We sell craft and electronics kits to hobbyists and school workshops, and they keep asking for a small machine that engraves from computer drawings.
Please design a desktop three-axis CNC engraver that we can sell as a kit.

1. It engraves wood, plastics and copper-clad circuit board over an area of 240 x 180 mm, with 40 mm of vertical travel.
2. It holds flat work up to 25 mm thick and 2 kg in mass. The means of holding it are in the box.
3. It takes cutters with a 3.175 mm shank and turns them at 6,000 rpm or more, unloaded.
4. The cutter meets up to 20 N. That force must not take up slack in the drives.
5. On circuit boards, where the cutter meets about 5 N, lines land within 0.1 mm.
6. It feeds at 800 mm/min across the work and 500 mm/min vertically.
7. It works within 450 mm width, 450 mm depth and 350 mm height, with all travel and leads.
8. It weighs no more than 7 kg, and one person will lift it by its top.
9. It runs from the adapter we stock: 24 V, 134 W, with a 5.5 x 2.5 mm barrel plug. It takes G-code over USB, and one switch stops every motor.
10. It stands in a dry room among dust and chips, and runs jobs of up to two hours.
11. Buyers build it with hand tools. We can do press fits before packing.
12. We expect 3,000 a year. Parts, packing work and tooling spread over three years should come to 110 euros or less per kit.

The designer's answer:

**What has to move**

The work area is small, but the room around it is tight, so I first decide what moves. A gantry that travels over a fixed table would carry two motors and need a screw on each side, or one beneath the table. A moving table needs one screw, and the gantry can be bolted down. Its price is depth: a 180 mm table with 182 mm of stroke sweeps 362 mm, which fits in 450. The table therefore runs front to back, a carriage crosses the fixed gantry, and a clamp with the spindle rises and falls in the carriage.

The frame is 20 x 20 slotted aluminium profile: two 330 mm rails, four 300 mm beams and two 220 mm uprights. One section serves all eight lengths and takes slot nuts anywhere, so no frame member needs drilling. The eight lengths weigh about 1.1 kg (175 mm² x 2,300 mm). The same section in steel would add about 2.1 kg to a machine of about 5.9 kg and break the 7 kg limit.

Lifting by the top loads the gantry's feet. The gantry stands 110 mm behind the middle of the base, so the moment is at most 5.9 x 9.81 x 0.11 = 6.4 N m. Brackets alone would have little lever against that. A brace on each side, bolted 86 mm up the upright, takes 37 N at its head. Its M5 screw at 0.8 N m clamps with about 800 N.

**Thrust without slack**

A belt on a 20-tooth pulley moves 40 mm a turn. A 0.25 N m stepper would then give 39 N at standstill and about half that running, which is just the cutting force. A T8 screw with 4 mm lead and 30 % efficiency gives 2π x 0.25 / 0.004 x 0.3 = 118 N at standstill and about 59 N running. The X and Y axes need 20 N plus friction. Z needs that plus 5 N for the clamp and spindle. A full step is 4 / 200 = 0.02 mm. At 800 mm/min the screw turns at only 200 rpm, where a 2 mm lead would need 400.

Each screw runs in two brass nuts. One is fixed, and a spring pushes the other onto the opposite flank. The spring has 1.1 mm wire, four coils and 10.5 mm of compression, which gives 24 N. That is only 4 N above the cutter's 20, for slide friction, acceleration and the spring's tolerance. The preload also rubs: with 20 N at the cutter, turning both nuts takes up to 51 N of thrust, and 56 on Z. Thrust goes into the motors' own bearings, whose end float still has to be measured. The far ends of the X and Y screws float in small 688 bearings, and the 90 mm Z screw hangs free.

**Rods, and how far the cutter gives**

The X rods are 68 mm apart, with 306 mm free between their supports. At its lowest the cutter tip is 107 mm below the X screw, and it is 74 mm ahead of it. Pushing the tip back with 20 N puts 20 x 141 / 68 = 41 N on the lower rod. With 10 mm rods and fully held ends, the tip gives about 0.16 mm at 20 N and 0.04 mm at 5 N. With 8 mm rods it would give 2.4 times as much, and the circuit-board allowance would be gone. So X and Y get 10 mm rods. The Z rods are free over only 80 mm, so even at 8 mm they are 23 times as stiff as the X rods.

A sideways 20 N loads each X bush with 37 N from the 107 mm lever and 26 N from the 74 mm one, 45 N together. The bush is rated at 372 N.

**Fitting the strokes together**

The carriage is 58 mm wide, exactly two 29 mm bushes end to end, so X runs 306 - 58 = 248 mm. Its shelves are 80 mm apart and the clamp is 34 mm high, so Z runs 46 mm. The Y blocks sit 6 mm ahead of the table's middle, which centres the 182 mm stroke on the spindle.

The table's underside is 62 mm above the desk and the top of the Y motor is at 61.15, so the table passes over the motor with under 1 mm to spare. That keeps the table low, but the tolerances still have to be summed, and the blocks and nut seat made taller if they can close the gap. The spindle sits 43 mm ahead of the Z screw, where its 42 mm can rises past the top shelf with 1 mm clear.

**Spindle and power**

A 775 brushed motor turns at 7,000 rpm on 24 V and carries an ER11 chuck with a 3.175 collet. At a cutter radius of 1.6 mm, 20 N needs 0.032 N m, and the motor gives 0.06 running. One M4 screw closes a split clamp on its 45 mm sleeve. At 0.3 N m it pinches with 375 N, which as an ideal strap with friction of 0.2 holds 2π x 0.2 x 375 = 470 N.

The steppers and logic take 0.8 A and the spindle is limited to 4.8 A. Together that is the adapter's 5.6 A. One board on the back of the gantry carries three plug-in drivers, the USB bridge and a switch ahead of all drives. Stock GRBL would leave a jammed spindle at its 4.8 A, so we load a version that stops spindle and feed after 2 s above 3 A.

**What the price decides**

The price aim rules out encoders and closed-loop drives. It also settles the shaped parts. There are eleven per machine, 33,000 a year, in seven shapes. Milled from aluminium, the carriage alone would take far too much machine time, so all seven are injection moulded in ABS. Moulding asks for walls and ribs of mostly 2 to 3 mm, 0.6 to 1 degree of draft and rooms cored from hidden faces. Draft spoils a press fit, so seats for bushes, bearings, Z rods and spindle are bored or reamed afterwards. The M3 and M5 screws through ABS get washers, which keep the pressure near 15 MPa.

The X and Y motors sit on 3 mm laser-cut steel plates, since they run warm and pull on a lever. The table is a 15 x 180 extrusion with clamp slots. Rod supports, brackets, couplings, bushes and motors are catalogue items, and the rods are hardened shafting cut to length. Four stamped plates with M6 x 40 bolts and wing nuts hold the work. The bolt stands 36 mm above the table, which leaves 28 mm for work under the 3 mm plate and the nut.

Without packing under its other end, a plate would tip off thick work. Each clamp therefore has four MDF slips, 3, 6, 6 and 12 mm thick, which stack in steps of 3 mm up to 27. The stack is chosen level with the work or just above, and lies flush with the plate's end. The plate then slopes by at most 3 mm in 23, or 7 degrees, and its hole allows 14. A wing nut at 0.5 N m clamps with 0.5 / (0.2 x 0.006) = 417 N. At least 5.5 / 23 of that, 100 N, reaches the work, so with friction of 0.2 two clamps hold 40 N.

Where clamps can't go, a roll of 25 mm double-sided tape does the holding. Two 100 mm strips between the slots have 5,000 mm², and 20 N shears them at 4 kPa. We ask for a tape that carries 1 kg on 25 x 25 mm, which is 16 kPa.

**Leads and building**

The spindle pair and the Z lead loop freely over the top beam, with ties there. The Y lead runs down behind the right upright, and its plug sits 7 mm behind the table's rearmost place.

We press the bushes, bearings and Z rods before packing. The buyer bolts the base and threads blocks and supports onto the Y rods. The table is screwed to the blocks last, so that the rods line them up. The gantry is built lying on its back so its slot nuts stay put, then stood on the rails. The nuts for the brace heads have a sprung ball, because by then the uprights stand. The board goes on last, and each driver pulls out for replacement.

**Check against the brief**

1. Area and travel: met, 248 x 182 x 46 mm. The tip stops 1 mm above the table, so cutting through needs a scrap board, which is wanted anyway.
2. Work: thickness met at 27 mm, the height of a full stack of packing. The 2 kg: met, 20 N on four bushes rated at 372 N each. The table, work and a 20 N push bend the Y rods about 0.04 mm in the middle, and let a corner of the table sink some 0.15 mm at the end of travel, with held ends. Holding: to be tested. The clamps need free slots beside the work, and packing under each plate's other end. A sheet as large as the table has to be taped down. Packing and tape are in the box, and both add to the price. On thin work the chuck must also keep clear of the bolts, and on any work of the wing nuts: with the plate they stand at least 3 + 13.5 = 16.5 mm above it, and the chuck is only 14 mm above the tip. By the sum above the tape has four times the grip it needs, but before release it must hold at 20 N in a test, on dusty wood too. Any work on which the turning chuck's path would meet a bolt or wing nut must be taped, with the clamps off the table.
3. Cutter: met, 3.175 mm and 7,000 rpm.
4. Slack at 20 N: to be tested. The 24 N preload keeps the nuts closed only while friction and acceleration stay under 4 N; beyond that the spring must be stiffer. The motors' bearings take the thrust and may have end float, which a preloaded thrust bearing on each screw would have to take up. The X rods also let the tip give 0.16 mm at that force, so heavy cuts are less exact.
5. 0.1 mm on circuit boards: to be tested. The X rods use 0.04 mm at best, and 0.16 mm if their ends can tilt freely: if lines miss, the rods must be thicker. The clamp has only one 30 mm bush on each Z rod, and that short guide is the next soft place.
6. Feeds: to be tested at 20 N. The drives are set for 960 mm/min across and 600 vertically, but their thrust leaves only 8 and 3 N for slide friction. If steps are lost, the motors must be stronger.
7. Room: met, about 390 x 390 x 320 mm with table travel and lead loops, the spindle's lead arching highest when the clamp is up.
8. Mass: met by estimate at 5.9 kg, to be weighed. Lifting: met, 37 N per brace.
9. Supply: to be tested, as the 5.6 A limit leaves the adapter no reserve. If it trips, the spindle's limit must come down. USB and switch: met in the circuit, where one switch feeds all drives, but both still have to be drawn on the board. The stop at a jam is our own addition to GRBL, and has to be tested with the spindle held.
10. Dust and two-hour jobs: to be tested. Rods and screws are bare and need wiping, and the narrow gap between table and Y motor must be kept free of chips. The board is bare too, and needs a cover against copper chips. ABS settles when warm, so the spindle screw is tightened again, cold, after the first hour. Two hours' heat from the spindle and Z motor has yet to be measured, and may call for a plastic that softens later.
11. Hand tools: met, if we do the press fits and solder the spindle's two wires to its tabs before packing. The brief offers only the press fits, so the soldering must be agreed, or the motor bought with its wires on. The rod supports' pinch screws need a ball-end key.
12. Price: not costed. The single frame section, moulded parts, open-loop motors and catalogue hardware serve it. Before release, parts, packing and tooling over 9,000 kits must be summed against the 110 euros.

There are no limit switches. At a stop the motor skips steps, and the job must be zeroed again. With the power off, only screw friction holds the spindle up, which also needs a test.

design.py (build123d, millimetres) builds the pieces and their assembly, and ends with product, the parts list, where each made piece names the folder of its shop programs. Its other words: bodies: what moves as one, the first standing still; joins: how the copies of a body hold; joints: a tree, each at 0 in the pose drawn; flexible: thin and springy; stops: copies that meet at the end of a range; couples: gears, screws, belts and cables; cables: drawn only; order: each copy with the way it comes from, and how far; show: about six seconds of the product at work; beside: lies by the product; in_place: wound, tied or threaded where it sits; carries: the load of its use; yearly: how many are made in a year; spec: the ratings, loads, sizes and flows of such a product; drives: what moves each axis; tools: tool points with their payload; unit: two parts of one bought reducer or screw. Part 1 of 3:

FILE: design.py
"""A desktop three-axis engraver with a fixed gantry and a moving table."""
import math
from collections import namedtuple

from build123d import *


# Frame profile: 20 x 20, slot 6, for M5 hammer nuts
PROFILE = 20
PROFILE_CORNER = 1.5
PROFILE_BORE = 4.2
SLOT_W = 6.2
SLOT_LIP = 1.6
SLOT_DEPTH = 6.1
SLOT_ROOM = 11
SLOT_WEB = 1.5

# Frame
RAIL_L = 330
BEAM_L = 300
UPRIGHT_L = 220
GANTRY_SETBACK = 45  # from the uprights to the rails' rear ends
BEAM_PITCH = 77
SIDE_X = (BEAM_L + PROFILE) / 2
END_Y = (RAIL_L - PROFILE) / 2
GANTRY_Y = RAIL_L / 2 - GANTRY_SETBACK - PROFILE / 2
GANTRY_FRONT = GANTRY_Y - PROFILE / 2
TOP_BEAM_Z = UPRIGHT_L + PROFILE / 2
LOW_BEAM_Z = TOP_BEAM_Z - BEAM_PITCH

# Holes and lead-ins
M3_CLEAR = 3.4
M4_CLEAR = 4.5
M5_CLEAR = 5.5
M6_CLEAR = 6.6
M5_HEAD_ROOM = 10.6  # takes a washer
M5_GRIP = 5  # the plastic under an M5 x 10 and its washer; at 0.8 N m it bears 15 MPa
M5_WASHER = (5.3, 10, 1)  # ISO 7089: bore, outside, thick
M3_WASHER = (3.2, 7, 0.5)
LEAD_IN = 0.5
BORE_LEAD_IN = 0.3
PRESS = 0.08  # by which a bored or reamed seat in plastic is smaller than its bush or bearing
EDGE_BREAK = 0.6

# Mouldings: each is cored out from its hidden faces
WALL = 2.5
RIB = 2
SKIN = 3  # over a cored pocket
DRAFT = 1
CORE_DRAFT = 0.6  # of pockets, slides and the clamp's sides
ROOT = 1  # radius at a pocket's floor
POCKET_CORNER = 1.5

# Sprung slot nut for profile 20, slot 6, M5
BALL_NUT = (13, 10, 3.5, 1.4)  # long, wide, thick, bevel
BALL_NUT_RIB = (5.8, 1.3)
BALL_NUT_END = 4.5  # from the thread to the near end
BALL_NUT_BALL = (3, 6)  # across, from the thread

# Corner bracket, size 2028
BRACKET_LEG = 28
BRACKET_T = 3.5
BRACKET_TIP = 6.5
BRACKET_TIP_L = 4.5
BRACKET_WALL = 1.8
BRACKET_HOLE_AT = 16
BRACKET_RAMP = (21.5, 25.5)  # the floor rises to a rim at each tip
BRACKET_TAB = (22, 25, 27)  # locates in the slot
BRACKET_TAB_H = 1.2
BRACKET_TAB_W = 5.8
DRAFT_OUT = 1.5
DRAFT_IN = 3
CAST_FILLET = 1
BRACKET_PARTING = BRACKET_LEG / math.sqrt(2)

# Truss brace
BRACE_RUN = 79
BRACE_RISE = 95
BRACE_TOE = 7
BRACE_ANGLE = 51
BRACE_DEPTH = 20
BRACE_FOOT_HOLE = 69
BRACE_HEAD_HOLE = 86
TRUSS_START = 26
TRUSS_PITCH = 17.5
TRUSS_LEAN = 10
TRUSS_BAYS = 5
TRUSS_CHORD = 2.8
TRUSS_WEB = 1.8
TRUSS_CORNER = 0.5
BRACE_PIN = 3.2  # four core the foot from below and four the head from behind, round each counterbore
BRACE_PIN_GRID = (10.4, 13)
BRACE_PIN_DEPTHS = [(7, 18), (7, 15)]  # of the foot and the head: toward the brace's end, toward its middle

# Rod support: SK10, centre height 20, two holes 32 apart
SUPPORT_CENTRE = 20
SUPPORT_H = 32.8
SUPPORT_W = 18
SUPPORT_FOOT = 42
SUPPORT_FOOT_T = 6
SUPPORT_T = 14
SUPPORT_HOLES = 32
SUPPORT_SLIT = 1.2
SUPPORT_PINCH_Z = 28.3
SUPPORT_HEAD_ROOM = (7.4, 1.5)  # sunk so far, the pinch screw lets the foot screw pass
SUPPORT_EDGE = 0.5

# Guide rods and ball bushes: LM10UU on X and Y, LM8MUU on Z
ROD_D = 10
X_ROD_L = 340
Y_ROD_L = 330
Z_ROD_D = 8
Z_ROD_L = 95  # flush with the top shelf, and standing on a floor in the low one
Z_ROD_PRESS = 0.05
Z_SEAT_L = Z_ROD_L - 0.3  # to the drill's cone, which is that floor
KNOCK_OUT = 6.5  # through that floor, for a punch
X_ROD_PITCH = 68
Y_ROD_PITCH = 120
Z_ROD_PITCH = 38
BUSH_D, BUSH_L = 19, 29
BUSH_GROOVE = (3.5, 1.3, 0.5)  # from each end, wide, deep
Z_BUSH_D, Z_BUSH_L = 15, 30
Z_BUSH_GROOVE = (3.25, 1.1, 0.35)

# Axes
Y_AXIS_Z = PROFILE + SUPPORT_CENTRE
X_AXIS_Y = GANTRY_FRONT - SUPPORT_CENTRE
X_AXIS_Z = PROFILE + UPRIGHT_L - SUPPORT_FOOT / 2 - X_ROD_PITCH / 2
Z_AHEAD = 31  # Z screw ahead of the X screw
SPINDLE_AHEAD = 43  # spindle ahead of the Z screw
SPINDLE_Y = X_AXIS_Y - Z_AHEAD - SPINDLE_AHEAD  # the middle of the table's stroke
X_AT = 5  # where the slides stand
Y_AT = -45
Z_AT = 17

# Table: profile 15 x 180, slot 8, for M6 hammer nuts
TABLE_L = 240
TABLE_W = 180
TABLE_T = 15
TABLE_PITCH = 45
TABLE_LIP = 4
TABLE_SLOT = [(4.1, 0), (4.1, TABLE_LIP), (6.5, TABLE_LIP), (6.5, 2.2), (10.6, 2.2), (10.6, 5.2), (6, 9.3), (2.6, 9.3), (1.5, 12)]  # half width, depth
TABLE_EDGE_SLOT = [(3, 0), (3, 2), (5, 2), (5, 5), (3, 7.5), (1, 7.5), (0.5, 9)]
PROFILE_EDGE = 0.4

# Table blocks and nut seat
BLOCK_CENTRE = 22  # from the table's underside to the rods
BLOCK_W = 28
BLOCK_BELOW = 13
BLOCK_CHAMFER = 8
BLOCK_LIP = 1
BLOCK_L = BUSH_L + BLOCK_LIP
BLOCK_FLANGE_W = 54
BLOCK_FLANGE_T = 4
BLOCK_HOLES = 41
BLOCK_WASHER = 1.6
BLOCK_REACH = 57  # from the middle between the blocks to their outer ends
BLOCK_HOLES_AT = {e: BLOCK_REACH - TABLE_PITCH - e * SPINDLE_Y for e in (-1, 1)}  # from that end: one pair for a front block, one for a rear block
BLOCK_FLOOR = 7.5  # of the pockets beside the bush, above the rod
SEAT_L = 34
SEAT_BELOW, SEAT_CHAMFER = 9.5, 5
TABLE_Z = Y_AXIS_Z + BLOCK_CENTRE

# Lead screw set: T8, pitch 2, two starts, with two flatted brass nuts; bought cut to length and chamfered, threaded from end to end
SCREW_D = 8
SCREW_ROOT = 5.8
SCREW_LEAD = 4
SCREW_CREST = 66  # degrees of a turn that the crest and each flank take
SCREW_FLANK = 26
SCREW_UNDER = 0.04  # the crests' clearance in the coupling and the end bearing
SCREW_CHAMFER = 1.3  # to below the root, so that a nut starts at either end
X_SCREW_L = 334
Y_SCREW_L = 312
Z_SCREW_L = 90
NUT_FLANGE_D = 22
NUT_FLATS = 13
NUT_FLANGE_T = 3.5
NUT_BARREL_D = 10.2
NUT_L = 16
NUT_DOG = 4.5  # half of the barrel's end, which keys the two nuts together
NUT_HOLES = 16
NUT_PLAY = 0.4  # of the pockets, at their floors
NUT_SUNK = 6
NUT_WALL = 6  # between the two pockets
NUT_WALL_PIN = 2.4  # these core that wall where it meets the outer ones
NUT_WALL_PINS = [(15, 10), (6, 15)]  # two grids, along the flats and across them; the second lies in a wide pocket only
NUT_PILOT = 2.4  # for 2.9 tapping screws
SPRING_D = 12.8
SPRING_WIRE = 1.1
SPRING_COILS = 4
SPRING_L = 16
SPRING_FREE = 26.5  # 24 N of preload, against 20 N at the cutter

# Rigid coupling, 5 to 8
COUPLING_D = 14
COUPLING_L = 25
COUPLING_GAP = 5  # to the motor's face
COUPLING_SET_AT = 5  # set screws, from each end
SET_SCREW_L = 5

# Stepper: NEMA 17, face 42.3, four M3 on 31, pilot 22, D shaft 5 x 20
MOTOR_W = 42.3
MOTOR_L = 34
MOTOR_HOLES = 31
MOTOR_PILOT = 22
MOTOR_PILOT_H = 2
MOTOR_SHAFT = 5
MOTOR_SHAFT_L = 20  # from the face
MOTOR_FLAT = 2  # from the axis
MOTOR_FLAT_L = 15
SCREW_FROM_MOTOR = MOTOR_SHAFT_L + 0.5
MOTOR_FRONT = 8
MOTOR_REAR = 9
MOTOR_CAP_CORNER = 4
MOTOR_STACK_CORNER = 6.5
MOTOR_ROTOR_D = 22
MOTOR_BEARING_D, MOTOR_BEARING_W = 16, 5
MOTOR_TIE_SUNK = 2.5
MOTOR_TIE_L = 26.5
MOTOR_LUG = (16, 6, 2.5)  # carries the socket: wide, standing out, thick

# Motor plate, with the NEMA 17 face
PLATE_W = 42
PLATE_L = 60
PLATE_T = 3
PLATE_CORNER = 2
PLATE_BORE = 22.3
PLATE_REACH = SUPPORT_CENTRE + PROFILE / 2
PLATE_HOLES = 32

# Pillow block and screw holder, each for a 688 bearing; the screw's end floats in it, and the thrust goes to the motor
BEARING_D, BEARING_W = 16, 5
BEARING_SUNK = 2  # behind the outer face
BEARING_RELIEF = (12.5, 0.6)  # clears the inner ring
SNAP_WIRE, SNAP_GAP = 1.6, 7  # DIN 7993 B16 behind the bearing
SNAP_GROOVE = (17.7, 1.7)  # across, wide
SNAP_AT = BEARING_SUNK + BEARING_W + SNAP_WIRE / 2
SCREW_END_HOLE = 9.6
PILLOW_W = 23
PILLOW_FOOT = 44
PILLOW_HOLES = 33.6
PILLOW_WINDOW = 17
HOLDER_H = 24
HOLDER_ARM_T = 8
HOLDER_HEAD_T = 10.5
HOLDER_LUG = (14, 3.5)  # rests on the upright's front
HOLDER_RIM = 2.5
HOLDER_RIB = 4

# Carriage
CARRIAGE_W = 58
CARRIAGE_H = 100
CARRIAGE_BACK = 14
CARRIAGE_WEB = 11.5
SHELF_T = 10
TOP_SHELF = Z_AHEAD + 21
LOW_SHELF = Z_AHEAD + 9
COUPLING_HOLE = 23
COUPLING_ROOM = 19  # the fixed nut's pocket is so wide, and takes the X coupling at the end of the stroke
X_NUT_SUNK = 18
TUBE_WALL = 1.7  # round a bush or a nut
CARRIAGE_RIBS = 24  # between the two in the back
CARRIAGE_ROOT = 0.8  # of those ribs and the tubes
# The top shelf is cored from below, through windows in the low one; points from the Z screw
SHELF_WINDOW = [(15.5, -7), (12.6, -2), (12.6, 6), (3.5, 21)]  # half of the middle one
SHELF_SIDE_WINDOW = [(27, -0.5), (27, 21), (6, 21), (14.8, 6.4), (22, 6.4)]
SHELF_PIN = (3.4, 25.2, -35.4, 7.5)  # cores each shelf beside a rod, from its outer face: across, place from the X screw, deep
RIB_PIN = (2, 6.6, -11, 8)  # likewise each slanting rib's root in the top shelf
SHELF_INSET = 0.15  # of the top shelf's pockets within those windows
M3_WASHER_ROOM = 7.5
PILLAR_PAD = 9  # under the top shelf
PILLAR_GRIP = 4  # between two washers, the upper one sunk flush; at 0.25 N m the shelf bears 14 MPa
DRIVER_HOLE = 4  # the way to the front pillars' screws, through the clamp

# Pillar: hexagon standoff M3 x 18 + 4
PILLAR_L = 18
PILLAR_AF = 5
PILLAR_STUD = 4  # in the motor's face, which is tapped 4.5 deep
PILLAR_TAPPED = 8

# Spindle clamp, for a 775 motor in its sleeve. At 0.3 N m its screw pinches with 375 N: 13 MPa under the nut, and 470 N of grip against 24 N
CLAMP_H = 34
CLAMP_BACK = 14.3
CLAMP_NOSE = 28
CLAMP_CHAMFER = 15
CLAMP_SLIT = 1.6
CLAMP_NUT_ROOM = 17.8  # the fixed nut's pocket is so wide
CLAMP_COUPLING_ROOM = (16, 2.5)  # at the top of the stroke
Z_BUSH_LIP = (CLAMP_H - Z_BUSH_L) / 2
PINCH_X = 25.5
PINCH_HOLE = 4.2
PINCH_HEAD_AT = 9.5
PINCH_HEAD_ROOM = 8.4
PINCH_NUT_AT = 11.5
PINCH_NUT_ROOM = (7.3, 4)  # across flats, thick
PINCH_HEAD_RIB = 4
JAW_SLOT = (18, 3.2, 1)  # leaves the jaw two walls, which lead the pinch into the ring: long, wide, from the chamfer's middle toward the screw
PINCH_NUT_RIB = 5  # the nut is sunk into it, and can't turn

# Spindle motor: 775, can 42 x 66.7, boss 17.4, shaft 5, two M4 holes 28.8 apart
SPINDLE_D = 42
SPINDLE_L = 66.7
SPINDLE_WALL = 1.2
SPINDLE_SLEEVE_D = 45
SPINDLE_PROUD = 5.3  # below the clamp
SPINDLE_BOSS_D, SPINDLE_BOSS_H = 17.4, 4.7
SPINDLE_SHAFT_OUT = 17
SPINDLE_OVERALL = 98
SPINDLE_HOLES = 28.8
SPINDLE_VENT = (17, 7, 49.5)  # wide, high, from the face
SPINDLE_TABS = 35
SPINDLE_TAB = (0.6, 5.5, 10)
SPINDLE_TAB_BASE = (3.6, 8, 2)
SPINDLE_DIMPLE = (3.5, 41.5, 0.6)  # stakes the magnets: across, from the face, deep

# ER11 chuck: bore 5, nut M14 x 0.75, collet 3.175; it sits on the spindle's shaft with a cutter
CHUCK_D = 16
CHUCK_SHANK = 26
CHUCK_L = 36
CHUCK_THREAD = 14
CHUCK_SOCKET = 15
CHUCK_SET_AT = 7
CHUCK_NUT = (19, 17, 12)  # round, across flats, long
COLLET_L = 18
COLLET_D = 11
COLLET_TAPER = 8
COLLET_AT = 23
CUTTER_D = 3.175
CUTTER_L = 30
CUTTER_TIP = 0.1
CUTTER_ANGLE = 20
CUTTER_AT = 25

# Control board
BOARD_W = 90
BOARD_T = 1.6
BOARD_CORNER = 3
BOARD_HOLE = 5.3
BOARD_X = 91
SPACER_L = 5
MOTOR_SOCKETS = [(-4, 29), (13.5, 29), (31, 29)]  # X, Y, Z, on the board
SPINDLE_SOCKET = (-21, 37)
SPINDLE_PIN_HOLE = 1.7
JACK = (-33, 23)  # the supply's plus pin
JACK_PEG = (1.6, 9)  # its locating peg: hole, toward the edge
DRIVERS = [(u, 13.5) for u, _ in MOTOR_SOCKETS]
Housing = namedtuple("Housing", "poles pitch w t h")
XH4 = Housing(4, 2.5, 12.4, 5.8, 7)  # JST XH
PH6 = Housing(6, 2, 14, 5, 6)  # JST PH
VH2 = Housing(2, 3.96, 9.6, 8.5, 9)  # JST VH
HOUSING_WALL = 0.7
HOUSING_FLOOR = 1.5
PLUG_PROUD = 2.5
PLUG_GRIP = 0.05
MOTOR_POLES = (1, 3, 4, 6)  # one winding on poles 1 and 3, the other on 4 and 6
WIRE_D = 1.4  # 24 AWG
SPINDLE_WIRE_D = 2.2  # 18 AWG

# Plug-in A4988 module, on two 2.54 socket strips
DRIVER = (15.2, 20.3, 1.6)
DRIVER_ROWS = 12.7
DRIVER_CHIP = (5, 0.9, -2)  # square, high, from the middle
DRIVER_TRIMMER = (3, 1.5, 7.5)  # across, high, from the middle
HEADER_PITCH, HEADER_POLES = 2.54, 8
HEADER_W = 2.5
HEADER_PIN = (0.64, 6, 1)  # square, in the strip, above the module
HEADER_HOLE = 1
STRIP_H = 8.5
STRIP_SLOT = (0.6, 6.5)  # between the contact's springs, deep
DRIVER_TOP = STRIP_H + HEADER_W + DRIVER[2]

# Heat sink, on its adhesive pad; it leaves the trimmer free. It rides on the plug-in module, not on the board itself
SINK = (14, 20, 8)
SINK_BASE = 1.5
SINK_FINS, SINK_FIN = 7, 1
SINK_PAD = (9, 1)
SINK_AT = -5

# Cable ties
TIE_W, TIE_T = 2.5, 1
TIE_HEAD = (5, 3.6, 4.7)
TIE_LAND = 5.8  # the leads lie beside the slot
BEAM_TIES_X = (118, 72)
UPRIGHT_TIE_Z = 122

# Work clamp: a rectangular plate under a wing nut, on a hexagon bolt whose head lies in a table slot (slot 8)
WORK_CLAMP = (35, 30, 3)
WORK_CLAMP_HOLE = 7  # lets the plate tilt onto the work
WORK_BOLT_L = 40  # stands 36 above the table, and the cutter lifts to 47
WORK_BOLT_HEAD = (10, 4)  # across flats, high
WORK_CLAMP_AT = 26  # from the bolt's head
WORK_CLAMPS_AT = [(198 + 42 * a, 40 + 75 * b) for b in range(2) for a in range(2)]  # they lie on the desk to the right of the base, with their wing nuts to the front

# Packing for the plates' other ends, and tape for work that the clamps can't hold; the slips lie in front of the work clamps, the tape behind
PACKING = (30, 12)  # long, wide
PACKING_THIN, PACKING_MEDIUM, PACKING_THICK = 3, 6, 12  # with two medium ones, a clamp's four slips stack in steps of 3 up to 27
PACKING_AT = [(198 + 42 * a, -12 - 16 * b) for b in range(8) for a in range(2)]  # four thick, eight medium, four thin
TAPE_ROLL = (38, 56, 25)  # bore, outside, wide
TAPE_AT = (219, 152)
TABLE_HAMMER = (16, 7.8, 4.2, 1.8)  # the table's nuts: long, wide, thick, bevel

# Wing nut M6, American form, span 27
WING_NUT_HUB = (11, 9, 4.5)  # across its foot, across its top, high
WING = [(3.3, 0.7), (8.1, 1.1), (13.5, 8.1), (13.5, 13.5), (9.2, 13.5), (4.5, 4.3), (3.3, 4.3)]
WING_T = 2.5
WING_CORNER = 1.6

LOW = (Align.CENTER, Align.CENTER, Align.MIN)
HIGH = (Align.CENTER, Align.CENTER, Align.MAX)
X, Y, Z = Vector(1, 0, 0), Vector(0, 1, 0), Vector(0, 0, 1)
SIDES = (-1, 1)
UNDERSIDE = Plane((0, 0, 0), z_dir=-Z)
Seat = namedtuple("Seat", "mouth d depth")  # a bore that is cut to size after moulding


def place(origin, z, x):
    return Plane(origin, x_dir=x, z_dir=z).location


def polar(radius, degrees):
    return radius * math.cos(math.radians(degrees)), radius * math.sin(math.radians(degrees))


def bore(mouth, d, depth, lead_in=LEAD_IN):
    """A flat-bottomed hole under the plane mouth, with a lead-in."""
    with Locations(mouth):
        Cylinder(d / 2, depth, align=HIGH, mode=Mode.SUBTRACT)
        if lead_in:
            Cone(d / 2, d / 2 + lead_in, lead_in, align=HIGH, mode=Mode.SUBTRACT)


def turned(points):
    """Half a section through the z axis, from (radius, z) points."""
    with BuildSketch(Plane.XZ) as half:
        with BuildLine():
            Polyline(*points, close=True)
        make_face()
    return half.sketch


def outline(points, plane=Plane.XY):
    with BuildSketch(plane) as shape:
        with BuildLine():
            Polyline(*points, close=True)
        make_face()
    return shape.sketch


def both_sides(half):
    return [*half, *[(-u, v) for u, v in reversed(half)]]


def lean(height, degrees=CORE_DRAFT):
    """How far a drafted face moves aside over its height."""
    return height * math.tan(math.radians(degrees))


def cored(mouths, depth, root=ROOT):
    """The rooms that drafted cores leave above the sketch mouths, with rounded floors."""
    rooms = []
    for mouth in mouths.faces():
        way = Axis(mouth.center(), mouth.normal_at())
        with BuildPart() as room:
            extrude(mouth, amount=depth)
            draft(room.faces().filter_by(way, reverse=True), Plane(way.position, z_dir=way.direction), CORE_DRAFT)
            if root:
                fillet(room.faces().filter_by(way).sort_by(way)[-1].edges(), root)
        rooms.append(room.solid())
    return Part(rooms)


def cored_bore(floor, d, depth):
    """A drafted round room above the plane floor, where it is d across."""
    with Locations(floor):
        Cone(d / 2, d / 2 + lean(depth), depth, align=LOW, mode=Mode.SUBTRACT)


def pin_hole(d, depth):
    """A drafted hole under each current place; it is d across at its mouth."""
    Cone(d / 2 - lean(depth), d / 2, depth, align=HIGH, mode=Mode.SUBTRACT)


def oval(plane, d, flats):
    with BuildSketch(plane) as shape:
        Circle(d / 2)
        Rectangle(2 * d, flats, mode=Mode.INTERSECT)
    return shape.sketch


# ---------------------------------------------------------------- frame

def profile_section():
    face, web = PROFILE / 2, SLOT_WEB / math.sqrt(2)
    floor = face - SLOT_DEPTH
    slot = both_sides([(SLOT_W / 2, face), (SLOT_W / 2, face - SLOT_LIP), (SLOT_ROOM / 2, face - SLOT_LIP), (SLOT_ROOM / 2, SLOT_ROOM / 2 + web), (floor - web, floor)])
    with BuildSketch() as section:
        RectangleRounded(PROFILE, PROFILE, PROFILE_CORNER)
        with PolarLocations(0, 4):
            Polygon(*slot[::-1], align=None, mode=Mode.SUBTRACT)
        fillet([v for v in section.vertices() if abs(min(abs(v.X), abs(v.Y)) - SLOT_W / 2) < 1e-3 and max(abs(v.X), abs(v.Y)) > face - 1e-3], PROFILE_EDGE)
        Circle(PROFILE_BORE / 2, mode=Mode.SUBTRACT)
    return section.sketch


def make_profile(length):
    with BuildPart() as profile:
        extrude(profile_section(), amount=length)
    return profile.part


def make_side_rail():
    return make_profile(RAIL_L)


def make_beam():
    return make_profile(BEAM_L)


def make_upright():
    return make_profile(UPRIGHT_L)


BRACKET_LEGS = Plane((0, 0, 0), x_dir=X + Z, z_dir=-Y)  # the bracket stands on its corner, as in its die


def bracket_holes():
    """The mouth of each hole, on the leg's outer face."""
    return [Plane((X * side + Z).normalized() * BRACKET_HOLE_AT, z_dir=X * side - Z) for side in (1, -1)]


def make_corner_bracket():
    def mirrored(points):
        return [*points, *[(v, u) for u, v in reversed(points)]]

    def drafted(half_width, below, above):
        return outline(both_sides([(half_width - BRACKET_PARTING * math.tan(math.radians(below)), 0), (half_width, BRACKET_PARTING),
                                   (half_width + BRACKET_PARTING * math.tan(math.radians(above)), 2 * BRACKET_PARTING)]), Plane.YZ)

    with BuildPart() as pocket:
        floor = mirrored([(BRACKET_RAMP[0], BRACKET_T), (BRACKET_RAMP[1], BRACKET_TIP), (BRACKET_RAMP[1] + BRACKET_TIP, 2 * BRACKET_TIP)])
        extrude(outline([(BRACKET_T, BRACKET_T), *floor], BRACKET_LEGS), amount=PROFILE, both=True)
        half = PROFILE / 2 - BRACKET_WALL
        sides = [(half + (z - BRACKET_PARTING) * math.tan(math.radians(DRAFT_IN)), z) for z in (0, 2 * BRACKET_PARTING)]
        extrude(outline(both_sides(sides), Plane.YZ), amount=BRACKET_LEG, both=True, mode=Mode.INTERSECT)
        fillet(pocket.edges().filter_by(lambda e: e.center().Z < BRACKET_PARTING + 2 * BRACKET_TIP / 3 and abs(e.center().Y) > 1), CAST_FILLET)
    with BuildPart() as bracket:
        gusset = mirrored([(BRACKET_LEG, 0), (BRACKET_LEG, BRACKET_TIP), (BRACKET_LEG - BRACKET_TIP_L, BRACKET_TIP)])
        extrude(outline([(0, 0), *gusset], BRACKET_LEGS), amount=PROFILE, both=True)
        extrude(drafted(PROFILE / 2, DRAFT_OUT, -DRAFT_IN), amount=BRACKET_LEG, both=True, mode=Mode.INTERSECT)
        add(pocket.part, mode=Mode.SUBTRACT)
        tab = [(BRACKET_TAB[0], 0), (BRACKET_TAB[0], -BRACKET_TAB_H), (BRACKET_TAB[1], -BRACKET_TAB_H), (BRACKET_TAB[2], 0)]
        for points in (tab, [(v, u) for u, v in tab]):
            extrude(outline(points, BRACKET_LEGS), amount=BRACKET_TAB_W / 2, both=True)
        for mouth in bracket_holes():
            bore(mouth, M5_CLEAR, BRACKET_T + 1, lead_in=0)
    return bracket.part


BRACE_SEATS = [Plane((-BRACE_FOOT_HOLE, M5_GRIP, PROFILE / 2), x_dir=X, z_dir=Y), Plane((-M5_GRIP, BRACE_HEAD_HOLE, PROFILE / 2), x_dir=-Y, z_dir=-X)]


def brace_pins(seat):
    """The four cored holes round a counterbore."""
    with BuildPart() as pins:
        for side, depth in zip(SIDES, BRACE_PIN_DEPTHS[BRACE_SEATS.index(seat)]):
            with Locations(seat), Locations((side * BRACE_PIN_GRID[0] / 2, 0, -M5_GRIP)), GridLocations(0, BRACE_PIN_GRID[1], 1, 2):
                Cone(BRACE_PIN / 2, BRACE_PIN / 2 - lean(depth), depth, align=LOW)
    return pins.solids()


def make_brace():
    """Lies flat: x runs back to the upright's face, y up from the rail. It is drafted both ways from its middle; foot and head are flat."""
    along, down = Vector(*polar(1, BRACE_ANGLE)), Vector(*polar(1, BRACE_ANGLE - 90))
    toe, middle = Vector(-BRACE_RUN, BRACE_TOE), Plane.XY.offset(PROFILE / 2)
    under, wall = toe + down * BRACE_DEPTH, TRUSS_CHORD + TRUSS_CORNER
    nodes = [toe + along * (TRUSS_START + k * TRUSS_PITCH + shift) + down * depth for k in range(-2, TRUSS_BAYS)
             for shift, depth in ((0, TRUSS_CHORD - TRUSS_WEB / 2), (TRUSS_LEAN, BRACE_DEPTH - TRUSS_CHORD + TRUSS_WEB / 2))]
    with BuildSketch() as windows:
        for corners in zip(nodes[1:], nodes[2:], nodes[3:]):
            add(offset(outline(corners), -TRUSS_WEB / 2 - TRUSS_CORNER, kind=Kind.INTERSECTION, mode=Mode.PRIVATE))
        with Locations((-wall, M5_GRIP)):
            Rectangle(BRACE_FOOT_HOLE - M5_HEAD_ROOM / 2 - 2 * wall, BRACE_HEAD_HOLE - M5_HEAD_ROOM / 2 - wall - M5_GRIP, align=(Align.MAX, Align.MIN), mode=Mode.INTERSECT)
        offset(amount=TRUSS_CORNER)
    with BuildPart() as brace:
        extrude(outline([(-BRACE_RUN, -1), under - along * ((under.Y + 1) / along.Y), under - along * ((under.X - 1) / along.X), (1, BRACE_RISE),
                         toe + along * ((BRACE_RISE - BRACE_TOE) / along.Y), toe], middle), amount=PROFILE / 2, taper=DRAFT)
        mirror(about=middle)
        Box(2 * BRACE_RUN, 2 * BRACE_RISE, PROFILE, align=(Align.MAX, Align.MIN, Align.MIN), mode=Mode.INTERSECT)
        openings = cored(windows.sketch, PROFILE / 2, root=0)
        add([openings, openings.mirror(middle)], mode=Mode.SUBTRACT)
        for seat in BRACE_SEATS:
            cored_bore(seat.reverse(), M5_CLEAR, M5_GRIP)
            cored_bore(seat, M5_HEAD_ROOM, 2 * BRACE_DEPTH)
            add(brace_pins(seat), mode=Mode.SUBTRACT)
    return brace.part


# ---------------------------------------------------------------- guides

def make_rod_support():
    """The foot stands on z = 0 and the rod runs along y."""
    with BuildPart() as support:
        with BuildSketch(Plane.XZ) as section:
            Polygon(*both_sides([(SUPPORT_FOOT / 2, 0), (SUPPORT_FOOT / 2, SUPPORT_FOOT_T), (SUPPORT_W / 2, SUPPORT_FOOT_T), (SUPPORT_W / 2, SUPPORT_H)]), align=None)
            fillet(section.vertices(), SUPPORT_EDGE)
        extrude(amount=SUPPORT_T / 2, both=True)
        for way in (Y, -Y):
            bore(Plane(Z * SUPPORT_CENTRE + way * SUPPORT_T / 2, z_dir=way), ROD_D, SUPPORT_T, lead_in=BORE_LEAD_IN)
        with Locations((0, 0, SUPPORT_CENTRE)):
            Box(SUPPORT_SLIT, SUPPORT_T, SUPPORT_H, align=LOW, mode=Mode.SUBTRACT)
        with Locations((0, 0, SUPPORT_FOOT_T)), GridLocations(SUPPORT_HOLES, 0, 2, 1):
            Hole(M5_CLEAR / 2)
        pinch = Plane((SUPPORT_W / 2, 0, SUPPORT_PINCH_Z), z_dir=X)
        bore(pinch, 4, SUPPORT_W, lead_in=0)
        bore(pinch, M4_CLEAR, SUPPORT_W / 2, lead_in=0)
        bore(pinch, *SUPPORT_HEAD_ROOM, lead_in=0)
    return support.part


def make_rod(d, length):
    with BuildPart() as rod:
        Cylinder(d / 2, length, align=LOW)
        chamfer(rod.edges().filter_by(GeomType.CIRCLE), LEAD_IN)
    return rod.part


def make_x_rod():
    return make_rod(ROD_D, X_ROD_L)


def make_y_rod():
    return make_rod(ROD_D, Y_ROD_L)


def make_z_rod():
    return make_rod(Z_ROD_D, Z_ROD_L)


def make_ball_bush(shaft, d, length, groove):
    at, wide, deep = groove
    with BuildPart() as bush:
        Cylinder(d / 2, length, align=LOW)
        chamfer(bush.edges().filter_by(GeomType.CIRCLE), 0.4)
        for z in (at, length - at - wide):  # ring grooves
            revolve(turned([(d / 2 - deep, z), (d / 2, z), (d / 2, z + wide), (d / 2 - deep, z + wide)]), Axis.Z, mode=Mode.SUBTRACT)
        for end in (Plane.XY.offset(length), UNDERSIDE):  # the seals lie inside the sleeve
            bore(end, d - 3.5, 0.6, lead_in=0)
        Hole(shaft / 2 + 0.02)
    return bush.part


# ---------------------------------------------------------------- table

def table_section():
    """x across the table, y up from its underside."""
    with BuildSketch() as section:
        Rectangle(TABLE_W, TABLE_T, align=(Align.CENTER, Align.MIN))
        with GridLocations(TABLE_PITCH, 0, 3, 1):
            Polygon(*both_sides(TABLE_SLOT), align=None, mode=Mode.SUBTRACT)
        with Locations(Location((0, TABLE_T), 180)), GridLocations(TABLE_PITCH, 0, 4, 1):
            Polygon(*both_sides(TABLE_SLOT), align=None, mode=Mode.SUBTRACT)
        with Locations(*[Location((side * TABLE_W / 2, TABLE_T / 2), side * 90) for side in (1, -1)]):
            Polygon(*both_sides(TABLE_EDGE_SLOT), align=None, mode=Mode.SUBTRACT)
        fillet([v for v in section.vertices() if abs(v.Y - TABLE_T / 2) > TABLE_T / 2 - 1e-3 or abs(v.X) > TABLE_W / 2 - 1e-3], PROFILE_EDGE)
    return section.sketch


def make_table():
    with BuildPart() as table:
        extrude(table_section(), amount=TABLE_L)
    return table.part


def block_section(below, corner):
    """Drafted from the table's face, at the top."""
    top, side, flange = BLOCK_CENTRE, BLOCK_W / 2, BLOCK_CENTRE - BLOCK_FLANGE_T
    with BuildSketch() as section:
        Polygon(*both_sides([(side - corner, -below), (side - lean(below - corner, DRAFT), corner - below), (side + lean(flange, DRAFT), flange),
                             (BLOCK_FLANGE_W / 2 - lean(BLOCK_FLANGE_T, DRAFT), flange), (BLOCK_FLANGE_W / 2, top)]), align=None)
        fillet(section.vertices().filter_by(lambda v: v.Y < 0), 5)
        fillet(section.vertices().filter_by(lambda v: v.Y > 0 and abs(v.X) < BLOCK_HOLES / 2), ROOT / 2)
    return section.sketch


def block_pockets(length, floor):
    """Two rooms under the table's face, with a rib between them."""
    cell = (length - 2 * WALL - RIB) / 2
    with BuildSketch(Plane((0, BLOCK_CENTRE, length / 2), x_dir=X, z_dir=-Y)) as mouths:
        with GridLocations(0, cell + RIB, 1, 2):
            RectangleRounded(BLOCK_W - 2 * WALL, cell, POCKET_CORNER)
    return cored(mouths.sketch, BLOCK_CENTRE - floor)


def flange_holes(z):
    for side in SIDES:
        cored_bore(Plane((side * BLOCK_HOLES / 2, BLOCK_CENTRE - BLOCK_FLANGE_T, z), z_dir=Y), M6_CLEAR, BLOCK_FLANGE_T)


BLOCK_SEAT = Seat(Plane.XY.offset(BLOCK_L), BUSH_D - PRESS, BUSH_L)


def table_block_body():
    with BuildPart() as block:
        extrude(block_section(BLOCK_BELOW, BLOCK_CHAMFER), amount=BLOCK_L)
        add(block_pockets(BLOCK_L, BLOCK_FLOOR), mode=Mode.SUBTRACT)
        Cylinder(BUSH_D / 2 + WALL, BLOCK_L, align=LOW)
        Hole(BUSH_D / 2 - 1)
        for z in BLOCK_HOLES_AT.values():
            flange_holes(z)
    return block.part


def make_table_block():
    """The rod runs along z; the bush goes in from the top and stops on a lip."""
    with BuildPart() as block:
        add(table_block_body())
        bore(*BLOCK_SEAT)
    return block.part


def nut_pockets(face, length, sunk, width=NUT_FLATS + NUT_PLAY):
    """Two drafted oval pockets and the wall between them: the fixed nut goes in at face, into one so wide, and the sprung one from the far side."""
    for mouth, depth, flats in ((face.reverse(), sunk, width), (face.offset(-length), length - sunk - NUT_WALL, NUT_FLATS + NUT_PLAY)):
        add(cored(oval(mouth, NUT_FLANGE_D + NUT_PLAY + 2 * lean(depth), flats + 2 * lean(depth)), depth, root=0), mode=Mode.SUBTRACT)
    floor = face.offset(-sunk)
    cored_bore(floor.offset(-NUT_WALL), NUT_BARREL_D + NUT_PLAY, NUT_WALL)
    for along, across in NUT_WALL_PINS:
        if across < width:
            with Locations(floor), GridLocations(along, across, 2, 2):
                pin_hole(NUT_WALL_PIN, NUT_WALL - RIB)
    with Locations(floor), GridLocations(NUT_HOLES, 0, 2, 1):
        pin_hole(NUT_PILOT, NUT_WALL)


SEAT_NUT_FACE = Plane.XY.offset(SEAT_L)


def make_nut_seat():
    with BuildPart() as seat:
        extrude(block_section(SEAT_BELOW, SEAT_CHAMFER), amount=SEAT_L)
        add(block_pockets(SEAT_L, SEAT_BELOW), mode=Mode.SUBTRACT)
        nut_pockets(SEAT_NUT_FACE, SEAT_L, NUT_SUNK)
        flange_holes(SEAT_L / 2)
    return seat.part


# ---------------------------------------------------------------- screw drives

def thread(start, leads):
    """Whole leads of the two-start, right-hand thread, from z = start."""
    major = SCREW_D - SCREW_UNDER
    with BuildSketch(Plane.XY.offset(start)) as section:
        with BuildLine():
            for turn in (0, 180):
                CenterArc((0, 0), major / 2, turn, SCREW_CREST)
                CenterArc((0, 0), SCREW_ROOT / 2, turn + SCREW_CREST + SCREW_FLANK, 180 - SCREW_CREST - 2 * SCREW_FLANK)
                for crest, way in ((turn + SCREW_CREST, 1), (turn, -1)):
                    Spline(*[polar((major + (SCREW_ROOT - major) * k / 4) / 2, crest + way * SCREW_FLANK * k / 4) for k in range(5)])
        make_face()
    lead = Solid.extrude_linear_with_rotation(section.sketch.face(), (0, 0, start), (0, 0, SCREW_LEAD), 360)
    first, last = lead.faces().filter_by(Plane.XY).sort_by(Axis.Z)
    flanks = [face for face in lead.faces() if face not in (first, last)]
    return Solid(Shell([first, Pos(Z=SCREW_LEAD * (leads - 1)) * last, *[Pos(Z=SCREW_LEAD * k) * face for k in range(leads) for face in flanks]]))


def make_lead_screw(length):
    """z = 0 is the end in the coupling."""
    face = SCREW_D / 2 - SCREW_CHAMFER
    offcut = [(0, 0), (face, 0), (face + SCREW_LEAD, SCREW_LEAD), (face + SCREW_LEAD, -2 * SCREW_LEAD), (0, -2 * SCREW_LEAD)]
    with BuildPart() as screw:
        add(thread(-SCREW_LEAD / 4, length // SCREW_LEAD + 1))
        for end, way in ((0, 1), (length, -1)):
            revolve(turned([(r, end + way * z) for r, z in offcut]), Axis.Z, mode=Mode.SUBTRACT)
    return screw.part


def make_lead_nut():
    with BuildPart() as nut:
        with BuildSketch():
            Circle(NUT_FLANGE_D / 2)
            Rectangle(2 * NUT_FLANGE_D, NUT_FLATS, mode=Mode.INTERSECT)
            with GridLocations(NUT_HOLES, 0, 2, 1):
                Circle(M3_CLEAR / 2, mode=Mode.SUBTRACT)
        extrude(amount=NUT_FLANGE_T)
        Cylinder(NUT_BARREL_D / 2, NUT_L, align=LOW)
        chamfer(nut.edges().sort_by(Axis.Z)[-1], BORE_LEAD_IN)
        with Locations((0, 0, NUT_L)):
            Box(NUT_FLANGE_D, NUT_BARREL_D, NUT_DOG, align=(Align.CENTER, Align.MAX, Align.MAX), mode=Mode.SUBTRACT)
        Hole(SCREW_D / 2 + 0.04)  # its thread is drawn plain, at the major diameter
    return nut.part


def make_nut_spring():
    with BuildPart() as spring:
        Cylinder(SPRING_D / 2, SPRING_L, align=LOW)
        Hole(SPRING_D / 2 - SPRING_WIRE)
    return spring.part


# The coupling's set screws: height, angle, and the radius at which the tip bears
COUPLING_SETS = [(COUPLING_SET_AT, 0, MOTOR_FLAT), (COUPLING_SET_AT, 90, MOTOR_SHAFT / 2),
                 *[(COUPLING_L - COUPLING_SET_AT, degrees, (SCREW_D - SCREW_UNDER) / 2) for degrees in (0, 90)]]


def radial(z, degrees, radius):
    return Plane((*polar(radius, degrees), z), x_dir=Z, z_dir=polar(1, degrees))


def make_coupling():
    """The motor's end is at z = 0."""
    with BuildPart() as coupling:
        Cylinder(COUPLING_D / 2, COUPLING_L, align=LOW)
        chamfer(coupling.edges().filter_by(GeomType.CIRCLE), LEAD_IN)
        bore(UNDERSIDE, MOTOR_SHAFT, COUPLING_L, lead_in=BORE_LEAD_IN)
        bore(Plane.XY.offset(COUPLING_L), SCREW_D, COUPLING_L / 2, lead_in=BORE_LEAD_IN)
        for z, degrees, _ in COUPLING_SETS:
            bore(radial(z, degrees, COUPLING_D / 2), 4, COUPLING_D / 2, lead_in=0)
    return coupling.part


def make_motor_plate():
    """The motor's axis is at the origin, the two frame screws toward -y."""
    with BuildPart() as plate:
        with BuildSketch():
            with Locations((0, (PLATE_W - PLATE_L) / 2)):
                RectangleRounded(PLATE_W, PLATE_L, PLATE_CORNER)
            Circle(PLATE_BORE / 2, mode=Mode.SUBTRACT)
            with GridLocations(MOTOR_HOLES, MOTOR_HOLES, 2, 2):
                Circle(M3_CLEAR / 2, mode=Mode.SUBTRACT)
            with Locations((0, -PLATE_REACH)), GridLocations(PLATE_HOLES, 0, 2, 1):
                Circle(M5_CLEAR / 2, mode=Mode.SUBTRACT)
        extrude(amount=PLATE_T)
    return plate.part


PILLOW_SEAT, HOLDER_SEAT = (Seat(Plane.XY.offset(t), BEARING_D - PRESS, t - BEARING_SUNK) for t in (SUPPORT_T, HOLDER_HEAD_T))


def bearing_shoulder():
    """Behind the outer face, which is z = 0."""
    bore(Plane.XY.offset(BEARING_SUNK), *BEARING_RELIEF, lead_in=0)
    bore(Plane.XY.offset(BEARING_SUNK), SCREW_END_HOLE, BEARING_SUNK, lead_in=0)


def with_bearing_seat(body, seat):
    """The bearing goes in from the inner side, and lies between the shoulder and a snap ring."""
    with BuildPart() as housing:
        add(body)
        bore(*seat)
        bore(Plane.XY.offset(SNAP_AT + SNAP_GROOVE[1] / 2), *SNAP_GROOVE, lead_in=0)
    return housing.part


def pillow_block_body():
    """The screw runs along z, the foot lies toward -y; the sides are drafted from the foot."""
    sole, instep = -SUPPORT_CENTRE, M5_GRIP - SUPPORT_CENTRE
    shoulder = polar(PILLOW_W / 2, DRAFT)
    with BuildSketch() as window:
        with Locations((0, instep)):
            Rectangle(PILLOW_WINDOW, -instep, align=(Align.CENTER, Align.MIN))
        Circle(PILLOW_W / 2, mode=Mode.SUBTRACT)
        fillet(window.vertices().filter_by(lambda v: abs(v.X) > 1), LEAD_IN)
    with BuildPart() as block:
        with BuildSketch():
            with BuildLine():
                half = [shoulder, (shoulder[0] + lean(shoulder[1] - instep, DRAFT), instep), (PILLOW_FOOT / 2 - lean(M5_GRIP, DRAFT), instep), (PILLOW_FOOT / 2, sole)]
                Polyline(*both_sides(half))
                CenterArc((0, 0), PILLOW_W / 2, DRAFT, 180 - 2 * DRAFT)
            make_face()
        extrude(amount=SUPPORT_T)
        chamfer(block.faces().sort_by(Axis.Z)[0].edges(), EDGE_BREAK)
        add(cored(window.sketch, SUPPORT_T, root=0), mode=Mode.SUBTRACT)
        bearing_shoulder()
        for side in SIDES:
            cored_bore(Plane((side * PILLOW_HOLES / 2, instep, SUPPORT_T / 2), z_dir=-Y), M5_CLEAR, M5_GRIP)
    return block.part


def make_pillow_block():
    return with_bearing_seat(pillow_block_body(), PILLOW_SEAT)


def holder_recesses():
    """Two in the outer face, with a rib between them."""
    with BuildSketch() as mouths:
        with Locations((SUPPORT_CENTRE + PROFILE - HOLDER_RIM, 0)):
            Rectangle(SUPPORT_CENTRE + PROFILE - HOLDER_RIM, HOLDER_H - 2 * HOLDER_RIM, align=(Align.MAX, Align.CENTER))
        Circle(HOLDER_H / 2 - 1, mode=Mode.SUBTRACT)
        with Locations((SUPPORT_CENTRE, 0)):
            Rectangle(HOLDER_RIB, HOLDER_H, mode=Mode.SUBTRACT)
        fillet(mouths.vertices().filter_by(lambda v: abs(v.Y) > 1), POCKET_CORNER)
    return [cored(mouth, depth) for mouth, depth in zip(mouths.faces().sort_by(Axis.X), (HOLDER_HEAD_T - SKIN, HOLDER_ARM_T - M5_GRIP))]


def screw_holder_body():
    """The screw runs along z, the arm along x to the upright's outer face; the sides are drafted from the outer face."""
    reach, (lug, lug_t) = SUPPORT_CENTRE + PROFILE, HOLDER_LUG
    top, stop = HOLDER_ARM_T + lug, SUPPORT_CENTRE - lean(lug)
    with BuildPart() as holder:
        with BuildSketch():
            Circle(HOLDER_H / 2)
            Rectangle(reach, HOLDER_H, align=(Align.MIN, Align.CENTER))
        extrude(amount=top, taper=DRAFT)
        extrude(outline([(-HOLDER_H, 0), (reach, 0), (reach, HOLDER_ARM_T), (SUPPORT_CENTRE, HOLDER_ARM_T), (stop, top), (stop - lug_t + 2 * lean(lug), top),
                         (stop - lug_t, HOLDER_HEAD_T), (-HOLDER_H, HOLDER_HEAD_T)], Plane.XZ), amount=HOLDER_H, both=True, mode=Mode.INTERSECT)
        chamfer(holder.faces().sort_by(Axis.Z)[0].edges(), EDGE_BREAK)
        add(holder_recesses(), mode=Mode.SUBTRACT)
        bearing_shoulder()
        cored_bore(Plane((PLATE_REACH, 0, HOLDER_ARM_T - M5_GRIP)), M5_CLEAR, M5_GRIP)
    return holder.part


def make_screw_holder():
    return with_bearing_seat(screw_holder_body(), HOLDER_SEAT)


# ---------------------------------------------------------------- carriage and clamp

CARRIAGE_NUT_FACE = Plane((CARRIAGE_W / 2, 0, 0), x_dir=Z, z_dir=X)
CLAMP_NUT_FACE = Plane((0, 0, 0), x_dir=Y, z_dir=-Z)
MOTOR_CORNERS = [(a * MOTOR_HOLES / 2, b * MOTOR_HOLES / 2) for a in (-1, 1) for b in (-1, 1)]
# One plain bore for each X rod: its two bushes are pressed flush with the sides, and meet in the middle
X_BUSH_SEATS = {side: [Seat(Plane((side * CARRIAGE_W / 2, 0, h * X_ROD_PITCH / 2), z_dir=side * X), BUSH_D - PRESS, CARRIAGE_W / 2) for h in SIDES] for side in SIDES}
Z_ROD_SEATS = [Seat(Plane((side * Z_ROD_PITCH / 2, -Z_AHEAD, CARRIAGE_H / 2)), Z_ROD_D - Z_ROD_PRESS, Z_SEAT_L) for side in SIDES]
Z_BUSH_SEATS = [Seat(Plane((side * Z_ROD_PITCH / 2, 0, CLAMP_H)), Z_BUSH_D - PRESS, CLAMP_H - Z_BUSH_LIP) for side in SIDES]
SPINDLE_SEAT = Seat(Plane((0, -SPINDLE_AHEAD, 0), z_dir=-Z), SPINDLE_SLEEVE_D, CLAMP_H)

def web_front(z):
    """The web's front is drafted for the slide that passes up through the low shelf."""
    return -CARRIAGE_WEB - lean(z)


def shelf_windows(z, inset=0):
    """The three openings of a shelf at height z; two slanting ribs between them brace the rods' bosses."""
    with BuildSketch(Plane((0, -Z_AHEAD, z))) as windows:
        for points in (both_sides(SHELF_WINDOW), SHELF_SIDE_WINDOW, [(-x, y) for x, y in reversed(SHELF_SIDE_WINDOW)]):
            add(offset(outline(points), -inset, kind=Kind.INTERSECTION, mode=Mode.PRIVATE) if inset else outline(points))
        with Locations((0, Z_AHEAD + web_front(z))):
            Rectangle(CARRIAGE_W, LOW_SHELF, align=(Align.CENTER, Align.MAX), mode=Mode.INTERSECT)
        fillet(windows.vertices(), POCKET_CORNER - inset)
    return windows.sketch


def front_pocket(z):
    """In the top shelf, where it overhangs the low one."""
    front, rear = RIB - TOP_SHELF, -LOW_SHELF - SHELF_INSET
    with BuildSketch(Plane((0, (front + rear) / 2, z))) as mouth:
        RectangleRounded(CARRIAGE_W - 2 * RIB, rear - front, POCKET_CORNER)
    return mouth.sketch


def shelf_rooms():
    """The low shelf's windows, and the pockets under the top shelf."""
    top, start = CARRIAGE_H / 2, CARRIAGE_H / 2 - SHELF_T - 1
    with BuildPart() as rooms:
        add(cored(shelf_windows(-top), SHELF_T + 1, root=0))
        for mouths in (shelf_windows(start, SHELF_INSET), front_pocket(start)):
            add(cored(mouths, top - SKIN - start))
        with Locations(*[(x, y - Z_AHEAD, top - PILLAR_GRIP) for x, y in MOTOR_CORNERS]):
            Cylinder(PILLAR_PAD / 2, PILLAR_GRIP, align=LOW, mode=Mode.SUBTRACT)
    return rooms.part


def shelf_pins(end):
    """The small cored holes in the top shelf (1) or the low one (-1)."""
    with BuildPart() as pins:
        for d, x, y, depth in (SHELF_PIN, RIB_PIN) if end > 0 else (SHELF_PIN,):
            with Locations(*[Plane((side * x, y, end * CARRIAGE_H / 2), z_dir=end * Z) for side in SIDES]):
                Cone(d / 2 - lean(depth), d / 2, depth, align=HIGH)
    return pins.solids()


def tube_section(z, d, flats):
    """The wall round a bore or an oval pocket at height z; its drafted sides run on to the web."""
    (y, half), deep = polar(d / 2 + TUBE_WALL, 90 - CORE_DRAFT), CARRIAGE_WEB
    with BuildSketch(Plane.YZ.shift_origin(Z * z)) as section:
        with BuildLine():
            Polyline((y, half), (y - deep, half + lean(deep)), (y - deep, -half - lean(deep)), (y, -half))
            ThreePointArc((y, -half), (d / 2 + TUBE_WALL, 0), (y, half))
        make_face()
        if flats < d:
            with Locations((flats / 2 + TUBE_WALL, 0)):
                Rectangle(d, 2 * d, align=(Align.MIN, Align.CENTER), mode=Mode.SUBTRACT)
    return section.sketch


def carriage_back():
    """Three rooms, open to the back; the tubes round the bushes and the nuts cross them."""
    side, inner, deep = CARRIAGE_W / 2 - WALL, CARRIAGE_RIBS / 2, CARRIAGE_BACK + CARRIAGE_WEB - WALL
    with BuildSketch(Plane((0, CARRIAGE_BACK, 0), x_dir=X, z_dir=-Y)) as mouths:
        for left, right in ((-side, -inner - RIB), (-inner, inner), (inner + RIB, side)):
            with Locations(((left + right) / 2, 0)):
                RectangleRounded(right - left, CARRIAGE_H - 2 * RIB, POCKET_CORNER)
    with BuildPart() as rooms:
        extrude(mouths.sketch, amount=deep, taper=CORE_DRAFT)
        for z in (-X_ROD_PITCH / 2, X_ROD_PITCH / 2):
            extrude(tube_section(z, BUSH_D, BUSH_D), amount=CARRIAGE_W, both=True, mode=Mode.SUBTRACT)
        extrude(tube_section(0, NUT_FLANGE_D + NUT_PLAY, NUT_FLATS + 2 * NUT_PLAY), amount=CARRIAGE_W, both=True, mode=Mode.SUBTRACT)
        step = Pos(X=CARRIAGE_W / 2 - X_NUT_SUNK - NUT_WALL)
        extrude(step * tube_section(0, NUT_FLANGE_D + NUT_PLAY, COUPLING_ROOM + NUT_PLAY), amount=CARRIAGE_W, dir=X, mode=Mode.SUBTRACT)
        fillet(rooms.edges().filter_by(lambda e: e.bounding_box().max.Y < CARRIAGE_BACK - ROOT), CARRIAGE_ROOT)
    return rooms.part


def carriage_body():
    """The origin is on the X screw. The shelves' inner faces are drafted toward the front."""
    top, inside = CARRIAGE_H / 2, CARRIAGE_H / 2 - SHELF_T
    with BuildPart() as carriage:
        extrude(outline([(CARRIAGE_BACK, -top), (CARRIAGE_BACK, top), (-TOP_SHELF, top), (-TOP_SHELF, inside + lean(TOP_SHELF + web_front(inside))), (web_front(inside), inside),
                         (web_front(-inside), -inside), (-LOW_SHELF, -inside - lean(LOW_SHELF + web_front(-inside))), (lean(SHELF_T) - LOW_SHELF, -top)], Plane.YZ),
                amount=CARRIAGE_W / 2, both=True)
        add(carriage_back(), mode=Mode.SUBTRACT)
        add(shelf_rooms(), mode=Mode.SUBTRACT)
        nut_pockets(CARRIAGE_NUT_FACE, CARRIAGE_W, X_NUT_SUNK, COUPLING_ROOM)
        for seat in Z_ROD_SEATS:
            cored_bore(seat.mouth.offset(-seat.depth).reverse(), KNOCK_OUT, SHELF_T)
            bore(Plane(seat.mouth.origin - Z * CARRIAGE_H, z_dir=-Z), KNOCK_OUT, LEAD_IN)
        add([*shelf_pins(1), *shelf_pins(-1)], mode=Mode.SUBTRACT)
        cored_bore(Plane((0, -Z_AHEAD, inside)), COUPLING_HOLE, SHELF_T)
        for x, y in MOTOR_CORNERS:
            bore(Plane((x, y - Z_AHEAD, top)), M3_CLEAR, PILLAR_GRIP, lead_in=0)
            bore(Plane((x, y - Z_AHEAD, top)), M3_WASHER_ROOM, M3_WASHER[2], lead_in=0)
    return carriage.part


def make_carriage():
    with BuildPart() as carriage:
        add(carriage_body())
        for seat in (*X_BUSH_SEATS[-1], *X_BUSH_SEATS[1], *Z_ROD_SEATS):
            bore(*seat)
        for mouth, d, depth in Z_ROD_SEATS:
            with Locations(mouth.offset(-depth)):
                CounterSinkHole(KNOCK_OUT / 2, d / 2, SHELF_T, counter_sink_angle=118)
    return carriage.part


def clamp_plan(wall=0):
    """The outline at the underside, or what lies so far inside it."""
    side, nose = CARRIAGE_W / 2, -SPINDLE_AHEAD - CLAMP_NOSE
    plan = outline(both_sides([(side - CLAMP_CHAMFER, nose), (side, nose + CLAMP_CHAMFER), (side, CLAMP_BACK)]))
    return offset(plan, lean(CLAMP_H / 2) - wall, kind=Kind.INTERSECTION, mode=Mode.PRIVATE)


def clamp_rooms():
    """Open to the underside: bays between the ribs that grip the motor, a slot in the jaw, and rooms round the tubes of the bushes and the nuts."""
    side, bore_r = CARRIAGE_W / 2, SPINDLE_SLEEVE_D / 2
    nut_rib, nut_tube = PINCH_NUT_AT - SKIN - SPINDLE_AHEAD, Z_ROD_PITCH - Z_BUSH_D - 2 * TUBE_WALL + NUT_PLAY
    corners = [(-side, 0), (-side, CLAMP_CHAMFER - CLAMP_NOSE), (CLAMP_CHAMFER - side, -CLAMP_NOSE), (0, -CLAMP_NOSE), (side - CLAMP_CHAMFER, -CLAMP_NOSE)]
    jaw_end, (slot_l, slot_w, slot_at) = PINCH_HEAD_RIB - PINCH_HEAD_AT, JAW_SLOT
    jaw_face = Location((side - CLAMP_CHAMFER / 2, CLAMP_CHAMFER / 2 - CLAMP_NOSE - SPINDLE_AHEAD), 45)
    with BuildSketch() as bays:
        add(clamp_plan(WALL))
        with Locations((0, nut_rib)):
            Rectangle(2 * side, 2 * CLAMP_NOSE, align=(Align.CENTER, Align.MAX), mode=Mode.INTERSECT)
        with Locations((0, -SPINDLE_AHEAD)):
            Polygon((0, 0), corners[-1], (side, -CLAMP_NOSE), (side, jaw_end), (side / 2, jaw_end), align=None, mode=Mode.SUBTRACT)  # the jaw
            Circle(bore_r - 2 * SKIN, mode=Mode.SUBTRACT)
            for x, y in corners:
                with PolarLocations(0, 1, math.degrees(math.atan2(y, x))):
                    Rectangle(2 * side, RIB, align=(Align.MIN, Align.CENTER), mode=Mode.SUBTRACT)
        fillet(bays.vertices(), ROOT)
        with Locations(jaw_face), Locations((slot_at, WALL + slot_w / 2 - lean(CLAMP_H / 2))):
            SlotOverall(slot_l, slot_w)
    with BuildSketch() as cells:
        add(clamp_plan(WALL))
        with Locations((0, nut_rib + PINCH_NUT_RIB)):
            Rectangle(2 * side, 2 * SPINDLE_AHEAD, align=(Align.CENTER, Align.MIN), mode=Mode.INTERSECT)
        with Locations((0, -SPINDLE_AHEAD)):
            Circle(bore_r + WALL, mode=Mode.SUBTRACT)
        with GridLocations(Z_ROD_PITCH, 0, 2, 1):
            Circle(Z_BUSH_D / 2 + TUBE_WALL, mode=Mode.SUBTRACT)
        add(oval(Plane.XY.rotated((0, 0, 90)), NUT_FLANGE_D + NUT_PLAY + 2 * TUBE_WALL, nut_tube), mode=Mode.SUBTRACT)
        Rectangle(RIB, 2 * SPINDLE_AHEAD, mode=Mode.SUBTRACT)
        fillet(cells.vertices(), ROOT)
    with BuildPart() as rooms:
        for mouths in (bays, cells):
            add(cored(mouths.sketch, CLAMP_H - SKIN, ROOT / 2))
    return rooms.part


PINCH_HEAD_SEAT = Plane((PINCH_X, -SPINDLE_AHEAD - PINCH_HEAD_AT, CLAMP_H / 2), x_dir=X, z_dir=-Y)


def pinch_way(beyond=1):
    """The screw's counterbore and hole; they begin so far beyond the nose."""
    length, depth = CLAMP_NOSE - PINCH_HEAD_AT + beyond, PINCH_HEAD_AT + PINCH_NUT_AT + PINCH_NUT_ROOM[1] + 1
    with BuildPart() as way:
        with Locations(PINCH_HEAD_SEAT):
            Cone(PINCH_HEAD_ROOM / 2, PINCH_HEAD_ROOM / 2 + lean(length), length, align=LOW)
            Cone(PINCH_HOLE / 2, PINCH_HOLE / 2 + lean(depth), depth, align=HIGH)
    return way.part


def pinch_openings(beyond=1):
    """The slit and the nut's window, both drafted toward the right side; they end so far beyond it."""
    flats, thick = PINCH_NUT_ROOM
    reach, corner = CARRIAGE_W / 2 + beyond - PINCH_X, flats / 2 / math.cos(math.radians(30))
    with BuildPart() as openings:
        slit = [(CLAMP_SLIT / 2 + lean(x - PINCH_X), x) for x in (SPINDLE_SLEEVE_D / 2 - 1, PINCH_X + reach)]
        extrude(outline([(x, y - SPINDLE_AHEAD) for y, x in both_sides(slit)]), amount=CLAMP_H)
        half = [(corner / 2, -flats / 2), (corner, 0), (corner + lean(reach), reach)]
        extrude(outline([(x, z) for z, x in both_sides(half)], Plane((PINCH_X, PINCH_NUT_AT - SPINDLE_AHEAD, CLAMP_H / 2), x_dir=X, z_dir=Y)), amount=thick)
    return openings.part


def clamp_body():
    """The origin is on the Z screw, in the underside."""
    with BuildPart() as clamp:
        extrude(clamp_plan(), amount=CLAMP_H, taper=CORE_DRAFT)
        add(clamp_rooms(), mode=Mode.SUBTRACT)
        for seat in Z_BUSH_SEATS:
            bore(seat.mouth, Z_BUSH_D - 3, CLAMP_H, lead_in=0)
        nut_pockets(CLAMP_NUT_FACE, CLAMP_H, NUT_SUNK, CLAMP_NUT_ROOM)
        bore(Plane.XY.offset(CLAMP_H), *CLAMP_COUPLING_ROOM, lead_in=0)
        for x in (-MOTOR_HOLES / 2, MOTOR_HOLES / 2):
            bore(Plane((x, -MOTOR_HOLES / 2, CLAMP_H)), DRIVER_HOLE, SKIN, lead_in=0)
        add([pinch_way(), pinch_openings()], mode=Mode.SUBTRACT)
    return clamp.part
